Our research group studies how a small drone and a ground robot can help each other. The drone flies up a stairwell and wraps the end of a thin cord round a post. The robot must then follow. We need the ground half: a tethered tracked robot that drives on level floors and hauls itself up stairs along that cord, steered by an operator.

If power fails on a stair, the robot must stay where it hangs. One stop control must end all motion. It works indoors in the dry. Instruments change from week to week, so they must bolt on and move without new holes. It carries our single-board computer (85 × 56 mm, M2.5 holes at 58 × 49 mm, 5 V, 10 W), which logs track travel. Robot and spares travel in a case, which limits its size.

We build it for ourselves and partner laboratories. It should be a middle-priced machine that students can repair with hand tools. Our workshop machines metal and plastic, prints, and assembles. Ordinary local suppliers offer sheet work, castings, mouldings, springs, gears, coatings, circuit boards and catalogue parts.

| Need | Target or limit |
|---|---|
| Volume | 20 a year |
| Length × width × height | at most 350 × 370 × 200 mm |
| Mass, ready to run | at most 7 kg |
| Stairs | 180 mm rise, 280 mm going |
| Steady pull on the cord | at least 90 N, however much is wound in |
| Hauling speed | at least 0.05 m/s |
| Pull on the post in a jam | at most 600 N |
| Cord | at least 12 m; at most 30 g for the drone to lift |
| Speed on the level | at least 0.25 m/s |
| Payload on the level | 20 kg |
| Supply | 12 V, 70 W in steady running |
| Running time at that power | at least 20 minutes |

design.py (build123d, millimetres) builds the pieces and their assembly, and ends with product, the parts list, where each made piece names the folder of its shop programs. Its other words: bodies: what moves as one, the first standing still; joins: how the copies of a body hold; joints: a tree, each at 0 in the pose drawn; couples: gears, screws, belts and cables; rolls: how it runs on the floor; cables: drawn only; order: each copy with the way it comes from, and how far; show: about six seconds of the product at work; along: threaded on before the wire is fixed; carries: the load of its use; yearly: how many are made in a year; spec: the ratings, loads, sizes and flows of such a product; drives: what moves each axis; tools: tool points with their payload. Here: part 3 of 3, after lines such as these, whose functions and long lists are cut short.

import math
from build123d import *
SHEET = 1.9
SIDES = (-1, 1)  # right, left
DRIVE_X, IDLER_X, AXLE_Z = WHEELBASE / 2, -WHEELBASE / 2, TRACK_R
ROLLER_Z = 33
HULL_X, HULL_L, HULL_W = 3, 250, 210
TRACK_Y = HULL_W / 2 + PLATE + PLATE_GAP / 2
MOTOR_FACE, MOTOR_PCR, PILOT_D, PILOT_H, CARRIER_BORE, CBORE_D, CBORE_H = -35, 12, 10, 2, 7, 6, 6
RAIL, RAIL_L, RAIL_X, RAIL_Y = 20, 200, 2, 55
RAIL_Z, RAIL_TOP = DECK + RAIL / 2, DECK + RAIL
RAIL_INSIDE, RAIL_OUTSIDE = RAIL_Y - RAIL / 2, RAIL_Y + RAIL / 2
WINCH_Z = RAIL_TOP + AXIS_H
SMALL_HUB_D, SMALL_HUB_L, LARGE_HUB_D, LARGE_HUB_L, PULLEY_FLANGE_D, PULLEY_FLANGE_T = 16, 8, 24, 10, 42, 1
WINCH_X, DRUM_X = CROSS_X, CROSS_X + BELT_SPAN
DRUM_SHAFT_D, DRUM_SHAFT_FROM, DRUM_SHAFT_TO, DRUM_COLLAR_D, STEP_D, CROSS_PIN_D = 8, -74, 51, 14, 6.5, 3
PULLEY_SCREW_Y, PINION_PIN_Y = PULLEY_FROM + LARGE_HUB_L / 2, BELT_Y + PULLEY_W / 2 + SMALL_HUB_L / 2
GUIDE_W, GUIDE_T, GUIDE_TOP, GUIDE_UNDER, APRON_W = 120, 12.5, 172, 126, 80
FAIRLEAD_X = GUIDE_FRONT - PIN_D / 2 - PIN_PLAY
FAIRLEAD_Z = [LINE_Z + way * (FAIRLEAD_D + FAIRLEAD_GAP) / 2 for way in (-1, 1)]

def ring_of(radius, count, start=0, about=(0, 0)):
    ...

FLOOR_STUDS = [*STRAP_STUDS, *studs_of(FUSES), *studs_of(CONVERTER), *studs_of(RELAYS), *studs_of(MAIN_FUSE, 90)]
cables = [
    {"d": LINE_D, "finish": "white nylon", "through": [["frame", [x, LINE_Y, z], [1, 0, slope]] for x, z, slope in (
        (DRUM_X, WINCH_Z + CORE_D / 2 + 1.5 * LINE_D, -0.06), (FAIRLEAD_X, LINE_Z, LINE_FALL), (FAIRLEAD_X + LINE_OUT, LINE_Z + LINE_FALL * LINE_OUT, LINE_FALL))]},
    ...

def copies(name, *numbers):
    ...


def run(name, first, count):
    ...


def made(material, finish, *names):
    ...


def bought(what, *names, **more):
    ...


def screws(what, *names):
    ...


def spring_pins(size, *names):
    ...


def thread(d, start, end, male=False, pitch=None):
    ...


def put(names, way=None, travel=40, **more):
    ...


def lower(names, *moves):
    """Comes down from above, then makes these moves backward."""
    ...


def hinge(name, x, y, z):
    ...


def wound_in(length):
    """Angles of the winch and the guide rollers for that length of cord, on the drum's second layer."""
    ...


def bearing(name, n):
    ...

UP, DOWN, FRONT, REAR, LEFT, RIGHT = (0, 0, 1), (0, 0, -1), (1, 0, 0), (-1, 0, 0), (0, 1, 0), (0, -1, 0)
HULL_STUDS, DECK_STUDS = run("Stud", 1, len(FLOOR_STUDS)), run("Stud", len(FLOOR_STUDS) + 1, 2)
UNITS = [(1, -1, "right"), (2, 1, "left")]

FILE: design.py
def track_unit_steps(n, s, name):
    out, inward, k = (0, s, 0), (0, -s, 0), n - 1

    def free_wheel(group, wheel, axle, m):
        return {"group": f"{name} {group}", "steps": [
            put(f"{wheel}-{n}"), put(bearing("Wheel", 2 * m - 1), inward), put(f"Bearing sleeve-{m}", out), put(bearing("Wheel", 2 * m), out),
            put(f"{axle}-{n}", out, 80), put(f"Wheel spacer-{2 * m - 1}", inward), put(f"Wheel spacer-{2 * m}", out)]}

    return [
        put(f"Inner plate-{n}", out), put(run("Plate screw", 4 * k + 1, 4), out),
        lower(f"Tension block-{2 * n}", (0, -5 * s, 0)), put(run("Inner block screw", 2 * k + 1, 2), out),
        {"group": f"{name} drive", "steps": [put(f"Motor carrier-{n}"), put([f"Drive motor-{n}", f"Drive shaft-{n}"], inward, 50), put(run("Motor screw", 4 * k + 1, 4), out)]},
        put(f"@{name} drive", out, 120), put(run("Carrier screw", 4 * k + 1, 4), out),
        {"group": f"{name} hub", "steps": [put(f"Drive wheel-{n}"), put(bearing("Hub", n), inward), put(f"Wheel pin-{n}", out)]},
        put(f"@{name} hub", out), put(f"Wheel screw-{n}", (0, 0, -s), 60),
        put(run("Standoff", 2 * k + 1, 2), out), free_wheel("roller set", "Road roller", "Roller axle", 2 * n), put(f"@{name} roller set", out, 50),
        lower(run("Inner tie screw", 3 * k + 1, 3), (0, -14 * s, 0)), put(run("Skid", 2 * k + 1, 2), out, 50), lower(run("Skid screw", 2 * k + 1, 2), (0, -20 * s, 0)),
        free_wheel("idler set", "Idler wheel", "Idler axle", 2 * n - 1), put(f"@{name} idler set", out, 60),
        {"group": f"{name} band", "steps": [put(f"Track ply-{n}"), put(f"Track-{n}", in_place="poured")]},  # the rubber is pressed round the ply in its mould
        put(f"@{name} band", in_place="wound"),
        *[put(f"{lacing} lacing-{n}", in_place="opened") for lacing in ("Short", "Track")],  # the hooks come open, and are clinched through the track
        {"group": f"{name} housing", "steps": [put(f"Bearing housing-{n}"), put(bearing("Pin", n), inward)]}, put(f"@{name} housing", out),
        {"group": f"{name} outer side", "steps": [put(f"Outer plate-{n}"), put(f"Tension block-{2 * n - 1}", out), put(run("Block screw", 2 * k + 1, 2), inward)]},
        put(f"@{name} outer side", out), put(run("Outer tie screw", 3 * k + 1, 3), out), put(run("Housing screw", 4 * k + 1, 4), out),
        put(f"Tension collar-{2 * n - 1}", out), lower(f"Tension collar-{2 * n}", (0, -20 * s, 0), (15, 0, 0)),
        put(f"Tension screw-{2 * n - 1}", FRONT, 20), lower(f"Tension screw-{2 * n}", (17, 0, 0)),
        put(f"Axle nut-{2 * n - 1}", out), lower(f"Axle nut-{2 * n}", (0, -20 * s, 0), (15, 0, 0))]


def bracket_steps(n, way):
    return {"group": f"bracket {n}", "steps": [put(f"Shaft bracket-{n}"), put(bearing("Winch", n), way)]}


frame_steps = [
    put("Cross rail-1"), put(copies("Slot nut", 9, 13), RIGHT), put("Slot nut-10", LEFT), put(run("Corner bracket", 1, 2), FRONT), put(run("Frame screw", 3, 2), FRONT),
    *[step for n, way, nuts in ((1, RIGHT, (1, 2, 3, 7, 20, 11, 18, 21, 14)), (2, LEFT, (4, 5, 6, 8, 16, 17, 22, 12, 19, 23, 15))) for step in (
        {"group": f"rail {n}", "steps": [put(f"Side rail-{n}"), *[put(f"Slot nut-{m}", FRONT, RAIL_L) for m in nuts]]},
        put(f"@rail {n}", way), lower(f"Frame screw-{n}", (0, -22 * way[1], 0)))]]

deck_steps = [
    put("Deck lid-1"), put(DECK_STUDS, DOWN), put("Grommet-1", UP), put("Cable tie-1", DOWN), put("Aerial-1", UP), put("Aerial nut-1", DOWN),
    put("Inertial sensor-1", UP), put(run("Stud nut", len(FLOOR_STUDS) + 1, 2), UP),
    {"group": "winch frame", "steps": frame_steps}, put("@winch frame", UP), put(run("Backing strip", 1, 2), DOWN), put(run("Rail screw", 1, 6), DOWN),
    put("Shaft bracket-1", UP), put("Frame screw-5", UP), lower(bearing("Winch", 1), (0, 15, 0)),
    bracket_steps(3, LEFT), put("@bracket 3", UP), put("Frame screw-7", UP),
    {"group": "drum set", "steps": [put("Drum shaft-1"), put("Drum pulley-1", LEFT, 100), put("Pulley screw-1", UP), put("Pulley pin-1", FRONT), put("Drum-1", LEFT, 80), put("Drum pin-1", UP),
                                    put("Tether-1", in_place="wound")]},
    put("@drum set", path=[[0, 17, 0], [0, 0, 80]]),
    put("Belt-1", in_place="wound"),  # the endless belt is slipped over the drum's free end
    bracket_steps(2, RIGHT), put("@bracket 2", LEFT, 20), put("Frame screw-6", UP),
    put(run("Rail stop", 1, 2), UP), put(run("Frame screw", 12, 2), UP), put(run("Stop pin", 1, 2), UP), put(run("Stop screw", 1, 2), FRONT, 30),
    put("Motor pulley-1", LEFT, 20), put("Pulley shaft-1", LEFT, 100), put("Pinion pin-1", UP), put("Coupling-1", LEFT, 20),
    put("Motor saddle-1", UP),
    put(["Winch motor-1", "Winch nose-1", "Nose ring-1", "Winch spindle-1"], LEFT, 70), put(run("Coupling pin", 1, 2), UP),
    put(run("Frame screw", 10, 2), UP), put("Cable clip-1", UP),
    put("Motor strap-1", UP), put(run("Strap screw", 1, 2), UP),
    put(run("Guide bracket", 1, 2), UP), put(run("Frame screw", 8, 2), UP),
    {"group": "guide", "steps": [
        put("Guide body-1"), put("Guide insert-1", RIGHT), put("Guide insert-2", LEFT),
        *[put(f"Side pin-{n}", path=[[0, 0, 10], [0, -3 * s, 0], [30, 0, 0]]) for n, s in enumerate(SIDES, 1)],
        *[step for n in (1, 2) for step in ({"group": f"guide roller {n}", "steps": [put(f"Guide roller-{n}"), put(f"Guide pin-{n}", LEFT, 50)]}, put(f"@guide roller {n}", FRONT))],
        put(run("Guide cover", 1, 2), FRONT), put(run("Cover screw", 1, 4), REAR)]},
    put("@guide", UP, 60), put("Guide screw-1", RIGHT), put("Guide screw-2", LEFT),
    put("Winch cover-1", UP, 60), put(run("Frame screw", 14, 4), UP, 80)]

# Set screws, the tension screws and all screws in the track units go in with medium thread locker
order = [
    put("Hull tub-1"), lower(run("Lip nut", 1, 2), (0, 0, -5), (20, 0, 0)), lower(run("Lip nut", 3, 2), (0, 0, -5), (-20, 0, 0)),
    lower(run("Wall nut", 1, 8), (0, 10, 0), (-18, 0, 0)), lower(run("Wall nut", 9, 8), (0, -10, 0), (-18, 0, 0)),
    put(HULL_STUDS + run("Board post", 1, 4) + run("Computer post", 1, 4) + run("Battery stop", 1, 2), DOWN),
    *[step for unit in UNITS for step in track_unit_steps(*unit)],
    put(["Main switch-1", "Charging socket-1", "Stop button-1"], REAR), lower(["Socket nut-1", "Stop nut-1", "Winch switch-1"], (40, 0, 0)), put("Switch nut-1", REAR),
    put(["Fuse block-1", "Main fuse-1", "Converter-1", "Relay unit-1", "Battery-1"], UP, 80), put(run("Battery pad", 1, 2), UP), put(run("Battery strap", 1, 2), UP, 80), put(run("Stud nut", 1, len(FLOOR_STUDS)), UP, 80),
    *[lower(board, (0, 0, 6), (12, 0, 0)) for board in ("Controller board-1", "Computer-1")], put(run("Board screw", 1, 4) + run("Computer screw", 1, 4), UP, 80),
    put(run("Power plug", 1, 2), UP), {"group": "deck", "steps": deck_steps}, put("@deck", UP), put(run("Lid screw", 1, 4), UP)]

BLUE, BRIGHT = "#0a6cb0 paint", "aluminium"
SHEET_ALLOY, BAR_ALLOY, STAINLESS, ACETAL = "aluminium 5052-H32", "aluminium 6061-T6", "stainless steel 303", "acetal (POM)"
SHAFT_STEEL = "alloy steel 42CrMo4"  # bar sold quenched and tempered
DRIVE_UNIT = "coreless DC motor 12 V 17 W, geared 120:1, with encoder"
WINCH_UNIT = "brushed DC motor 12 V 25 W, geared 144:1, with slip clutch set to 3 N m and spindle lock"
FLANGED = "flanged ball bearing F685ZZ 5 x 11 x 5"

product = {
    "name": "Tethered tracked stair-climbing robot",
    "yearly": 20,
    "pieces": {
        **made(SHEET_ALLOY, BLUE, "Hull tub", "Deck lid", "Inner plate", "Outer plate"), **made(BAR_ALLOY, BLUE, "Tension block"),
        **made(SHEET_ALLOY, BRIGHT, "Backing strip", "Battery strap", "Motor strap", "Guide cover"),
        **made(BAR_ALLOY, BRIGHT, "Drive wheel", "Idler wheel", "Motor carrier", "Bearing housing", "Standoff", "Wheel spacer", "Bearing sleeve", "Tension collar",
               "Shaft bracket", "Guide bracket", "Motor saddle", "Rail stop"),
        **made(STAINLESS, "stainless steel", "Idler axle", "Roller axle"), **made(SHAFT_STEEL, "zinc steel", "Pulley shaft", "Drum shaft"), **made("steel C45", "blackened steel", "Coupling"),
        **made("aluminium 6063-T6", BRIGHT, "Side rail", "Cross rail"), **made("PETG", "#bdbcba plastic", "Guide body", "Winch cover"),
        **made(ACETAL, "#dcdad4 plastic", "Guide roller"), **made(ACETAL, "#c9c3b4 plastic", "Drum"), **made(ACETAL, "black plastic", "Road roller", "Skid"),
        **made("rubber NR", "black rubber", "Track"), **made("FR4", "green plastic", "Controller board"),

        **bought(DRIVE_UNIT, "Drive motor", finish="steel", grams=225, threads=[thread(3, (x, y, 0), (x, y, -6)) for x, y in ring_of(MOTOR_PCR, 4)]),
        **bought(DRIVE_UNIT, "Drive shaft", finish="steel", grams=10),
        **bought(WINCH_UNIT, "Winch motor", finish="zinc steel", grams=245), **bought(WINCH_UNIT, "Winch nose", finish="black plastic", grams=20),
        **bought(WINCH_UNIT, "Nose ring", finish="zinc steel", grams=1), **bought(WINCH_UNIT, "Winch spindle", finish="blackened steel", grams=6),
        **bought("timing belt AT5-320, 12 wide, steel cords", "Belt", finish="black rubber", material="TPU", grams=13),
        **bought("timing pulley AT5, 15 teeth, bore 6 with cross hole", "Motor pulley", finish=BRIGHT, material=BAR_ALLOY),
        **bought("timing pulley AT5, 24 teeth, bore 8 with cross hole, flanged", "Drum pulley", finish=BRIGHT, material=BAR_ALLOY,
                 threads=[thread(4, (0, -LARGE_HUB_D / 2, PULLEY_SCREW_Y), (0, -DRUM_SHAFT_D / 2, PULLEY_SCREW_Y))]),
        **bought("12-strand UHMW polyethylene cord 1 mm, 1900 N, with a spliced eye at each end", "Tether", finish="white plastic", material="HDPE", grams=12),
        **bought("rubberised polyester cord fabric 42 x 0.8", "Track ply", finish="black rubber", material="PET", grams=28),
        **bought("belt lacing clip, wire hooks 24 mm, with pin", "Track lacing", finish="zinc steel", grams=3),
        **bought("belt staples, wire hooks 10 mm, on a binding wire", "Short lacing", finish="zinc steel", grams=2),
        **bought("BEARING 608", "Wheel bearing inner", "Wheel bearing outer"), **bought("BEARING 626", "Pin bearing inner", "Pin bearing outer"),
        **bought("BEARING 6802", "Hub bearing inner", "Hub bearing outer"), **bought(FLANGED, "Winch bearing inner", "Winch bearing outer", finish="steel"),
        **bought("die-cast corner bracket 2028 for 20 series rail", "Corner bracket", finish=BRIGHT, material="aluminium A380"),
        **bought("T-slot nut M4 for 6 mm slot", "Slot nut", finish="zinc steel", grams=2, threads=[thread(4, (0, 0, -0.5), (0, 0, -5.1))]),

        **bought("NiMH battery pack 12 V 3 Ah with thermal cut-out", "Battery", finish="green plastic", grams=580),
        **bought("self-adhesive foam pad 40 x 20 x 5", "Battery pad", finish="black rubber", material="foam"),
        **bought("blade fuse block with minus bar, fuses 3 A, 5 A and 5 A", "Fuse block", finish="black plastic", grams=40),
        **bought("blade fuse holder with fuse 10 A", "Main fuse", finish="black plastic", grams=10),
        **bought("keyed two-pole power plug 15 A", "Power plug", finish="black plastic", material="PA6", grams=2),
        **bought("step-down converter 12 V to 5 V 4 A", "Converter", finish="black plastic", grams=35),
        **bought("reversing relay unit 12 V 20 A, two changeover relays with suppressors", "Relay unit", finish="black plastic", grams=50),
        **bought("single-board computer 5 V 10 W with heat sink and radio", "Computer", finish="green plastic", grams=70),
        **bought("inertial sensor 5 V, accelerometer and gyroscope, cased", "Inertial sensor", finish="black plastic", grams=25),
        **bought("SWITCH rocker", "Main switch"), **bought("JACK 5.5x2.1", "Charging socket"),
        **bought("toggle switch 12 V 3 A", "Winch switch", finish="steel", grams=5, threads=[thread(6, (0, 0, -SHEET), (0, 0, 6), True, 0.75)]),
        **bought("latching stop button 16 mm, two break contacts 10 A", "Stop button", finish="red plastic", grams=18, threads=[thread(16, (0, 0, 0), (0, 0, -10), True, 1)]),
        **bought("panel nut M16x1", "Stop nut", finish="zinc steel", grams=2, threads=[thread(16, (0, 0, 0), (0, 0, 3), False, 1)]),
        **bought("whip aerial 2.4 GHz, panel mount", "Aerial", finish="black plastic", grams=5, threads=[thread(6, (0, 0, 0), (0, 0, -9), True, 0.75)]),
        **bought("rubber grommet 6 x 10", "Grommet", finish="black rubber", material="rubber EPDM"),
        **bought("self-adhesive cable clip, nylon", "Cable clip", finish="white plastic", material="PA6"),
        **bought("cable tie 2.5, nylon", "Cable tie", finish="black plastic", material="PA6"),

        **screws("ISO4762 M2.5x6", "Computer screw"), **screws("ISO4762 M3x8", "Board screw", "Housing screw"),
        **screws("ISO4762 M3x10", "Carrier screw"), **screws("ISO4762 M3x16", "Motor screw"), **screws("ISO4762 M3x25", "Cover screw"),
        **screws("ISO4762 M4x8", "Frame screw"), **screws("ISO4762 M4x10", "Strap screw", "Guide screw"),
        **screws("ISO4762 M4x12", "Inner tie screw", "Outer tie screw"), **screws("ISO4762 M4x16", "Tension screw", "Skid screw"),
        **screws("ISO7380 M3x8", "Plate screw", "Block screw"), **screws("ISO7380 M3x10", "Inner block screw"), **screws("ISO7380 M4x8", "Lid screw", "Rail screw"),
        **bought("ISO4026 M4x8", "Pulley screw"), **bought("ISO4026 M4x10", "Wheel screw", "Stop screw"),
        **bought("ISO10511 M3", "Stud nut"), **bought("ISO7040 M6", "Axle nut"),
        **bought("ISO4035 M6x0.75", "Switch nut", "Aerial nut"), **bought("ISO4035 M8x1", "Socket nut"),
        **spring_pins("3 x 24", "Drum pin", "Pulley pin"), **spring_pins("2 x 16", "Pinion pin"), **spring_pins("2 x 12", "Coupling pin"), **spring_pins("4 x 24", "Stop pin"),
        **bought("hardened and ground dowel pin 4 x 45", "Guide pin", finish="steel", material="bearing steel 100Cr6"),
        **bought("hardened and ground dowel pin 4 x 28", "Side pin", finish="steel", material="bearing steel 100Cr6"),
        **bought("ISO2338 6x22", "Wheel pin"),  # class h8: tight in the wheel, and the outer plate's bearing slides on and off
        **bought("CLINCH M3", "Wall nut"), **bought("CLINCH M4", "Lip nut"), **bought("STUD M3x10", "Stud"), **bought("INSERT M4x8", "Guide insert"),
        **bought("STANDOFF M3x8", "Board post", "Battery stop"), **bought("STANDOFF M2.5x8", "Computer post"),
    },
    "bodies": {
        "frame": ["Hull tub-1"],
        **{f"{name} track": [f"{piece}-{n}" for piece in ("Drive wheel", "Drive shaft", "Wheel screw", "Wheel pin", "Hub bearing outer", "Pin bearing inner")] for n, _, name in UNITS},
        **{f"{name} idler": [f"Idler wheel-{n}", *run("Wheel bearing outer", 4 * n - 3, 2)] for n, _, name in UNITS},
        **{f"{name} roller": [f"Road roller-{n}", *run("Wheel bearing outer", 4 * n - 1, 2)] for n, _, name in UNITS},
        "winch": ["Winch spindle-1", "Coupling-1", *run("Coupling pin", 1, 2), "Pulley shaft-1", "Motor pulley-1", "Pinion pin-1", "Winch bearing inner-3"],
        "drum": ["Drum shaft-1", "Drum pulley-1", "Pulley screw-1", "Pulley pin-1", "Drum-1", "Drum pin-1", "Tether-1", *run("Winch bearing inner", 1, 2)],
        "lower guide roller": ["Guide roller-1"],
        "upper guide roller": ["Guide roller-2"],
    },
    "joins": [
        # Nuts, studs and standoffs are self-clinching: the sheet flows into a groove in their shanks, which are drawn plain
        *[[copy, "Hull tub-1", "press"] for copy in run("Lip nut", 1, 4) + run("Wall nut", 1, 16) + HULL_STUDS + run("Board post", 1, 4) + run("Computer post", 1, 4) + run("Battery stop", 1, 2)],
        *[[copy, "Deck lid-1", "press"] for copy in DECK_STUDS],
        *[[copy, "Guide body-1", "press"] for copy in run("Guide insert", 1, 2)],  # knurled, and melted in with a hot tip
        *[[f"Winch bearing outer-{n}", f"Shaft bracket-{n}", "press"] for n in (1, 2, 3)],
        *[join for n, _, _ in UNITS for join in (
            [f"Wheel pin-{n}", f"Drive wheel-{n}", "press"], [f"Hub bearing outer-{n}", f"Drive wheel-{n}", "press"], [f"Pin bearing outer-{n}", f"Bearing housing-{n}", "press"],
            *[[copy, f"Idler wheel-{n}", "press"] for copy in run("Wheel bearing outer", 4 * n - 3, 2)],
            *[[copy, f"Road roller-{n}", "press"] for copy in run("Wheel bearing outer", 4 * n - 1, 2)],
            [f"Track-{n}", f"Track ply-{n}", "overmould"], [f"Track lacing-{n}", f"Track-{n}", "crimp"], [f"Short lacing-{n}", f"Track-{n}", "crimp"], [f"Battery pad-{n}", f"Battery strap-{n}", "glue"])],
        *[[f"Stop pin-{n}", f"Side rail-{n}", "press"] for n in (1, 2)],
        ["Drum pin-1", "Drum shaft-1", "press"], ["Pulley pin-1", "Drum shaft-1", "press"], ["Pinion pin-1", "Pulley shaft-1", "press"],
        *[[copy, "Coupling-1", "press"] for copy in run("Coupling pin", 1, 2)], *[[copy, "Guide body-1", "glue"] for copy in run("Side pin", 1, 2)],
        ["Tether-1", "Drum-1", "linked"], ["Main switch-1", "Hull tub-1", "snap"], ["Motor strap-1", "Winch motor-1", "clamp"],
        ["Cable clip-1", "Motor saddle-1", "glue"], ["Power plug-1", "Battery-1", "press"], ["Power plug-2", "Relay unit-1", "press"],
    ],
    "joints": [
        *[hinge(f"{name} {wheel}", x, s * TRACK_Y, z) for _, s, name in UNITS for wheel, x, z in (("track", DRIVE_X, AXLE_Z), ("idler", IDLER_X, AXLE_Z), ("roller", HULL_X, ROLLER_Z))],
        hinge("winch", WINCH_X, 0, WINCH_Z), hinge("drum", DRUM_X, 0, WINCH_Z),
        *[hinge(f"{name} guide roller", FAIRLEAD_X, 0, z) for name, z in zip(("lower", "upper"), FAIRLEAD_Z)],
    ],
    "couples": [
        *[{"follows": f"{name} {wheel}", "drive": f"{name} track", "between": [f"{piece}-{n}", f"Drive wheel-{n}"], "belt": f"Track-{n}"}
          for n, _, name in UNITS for wheel, piece in (("idler", "Idler wheel"), ("roller", "Road roller"))],
        {"follows": "drum", "drive": "winch", "between": ["Drum pulley-1", "Motor pulley-1"], "belt": "Belt-1"},
    ],
    # Track drives: rated at 1.4 A, peak at the 2 A to which the bridges chop.
    # Winch: its peak is where the clutch slips, 600 N on the bare core and a third of the cord's strength; the board trips before that, at 1.9 N m. The spindle lock is its brake.
    "drives": [
        *[{"joint": f"{name} track", "by": [f"Drive motor-{n}", f"Drive shaft-{n}"], "rated": 1.5, "peak": 2.2, "speed": 340, "brake": False} for n, _, name in UNITS],
        {"joint": "winch", "by": ["Winch motor-1", "Winch spindle-1"], "rated": 1.25, "peak": 3, "speed": 630, "brake": True},
    ],
    "rolls": {"along": [1, 0, 0], "wheels": [[f"{name} track", f"Drive wheel-{n}"] for n, _, name in UNITS]},
    "tools": [{"on": "Side rail-1", "at": [HULL_X, -RAIL_OUTSIDE, RAIL_Z], "payload_kg": 20}],
    "carries": [{"on": ["Side rail-1", "Side rail-2"], "newtons": 200}],
    "cables": cables,
    "order": order,
    "show": [
        {"move": {"roll": 120}, "seconds": 0.8},
        {"move": wound_in(120), "seconds": 2.2},
        {"move": {"roll": 300, **wound_in(300)}, "seconds": 3, "steady": True},
    ],
    "spec": {"size": [310, None, GUIDE_TOP], "grams": 6300, "volts": 12, "watts": 70,
             "loads": [{"on": "Drum-1", "newtons": 600, "way": [1, 0, 0]}, {"joint": "drum", "newton_metres": 4.8}]},
}
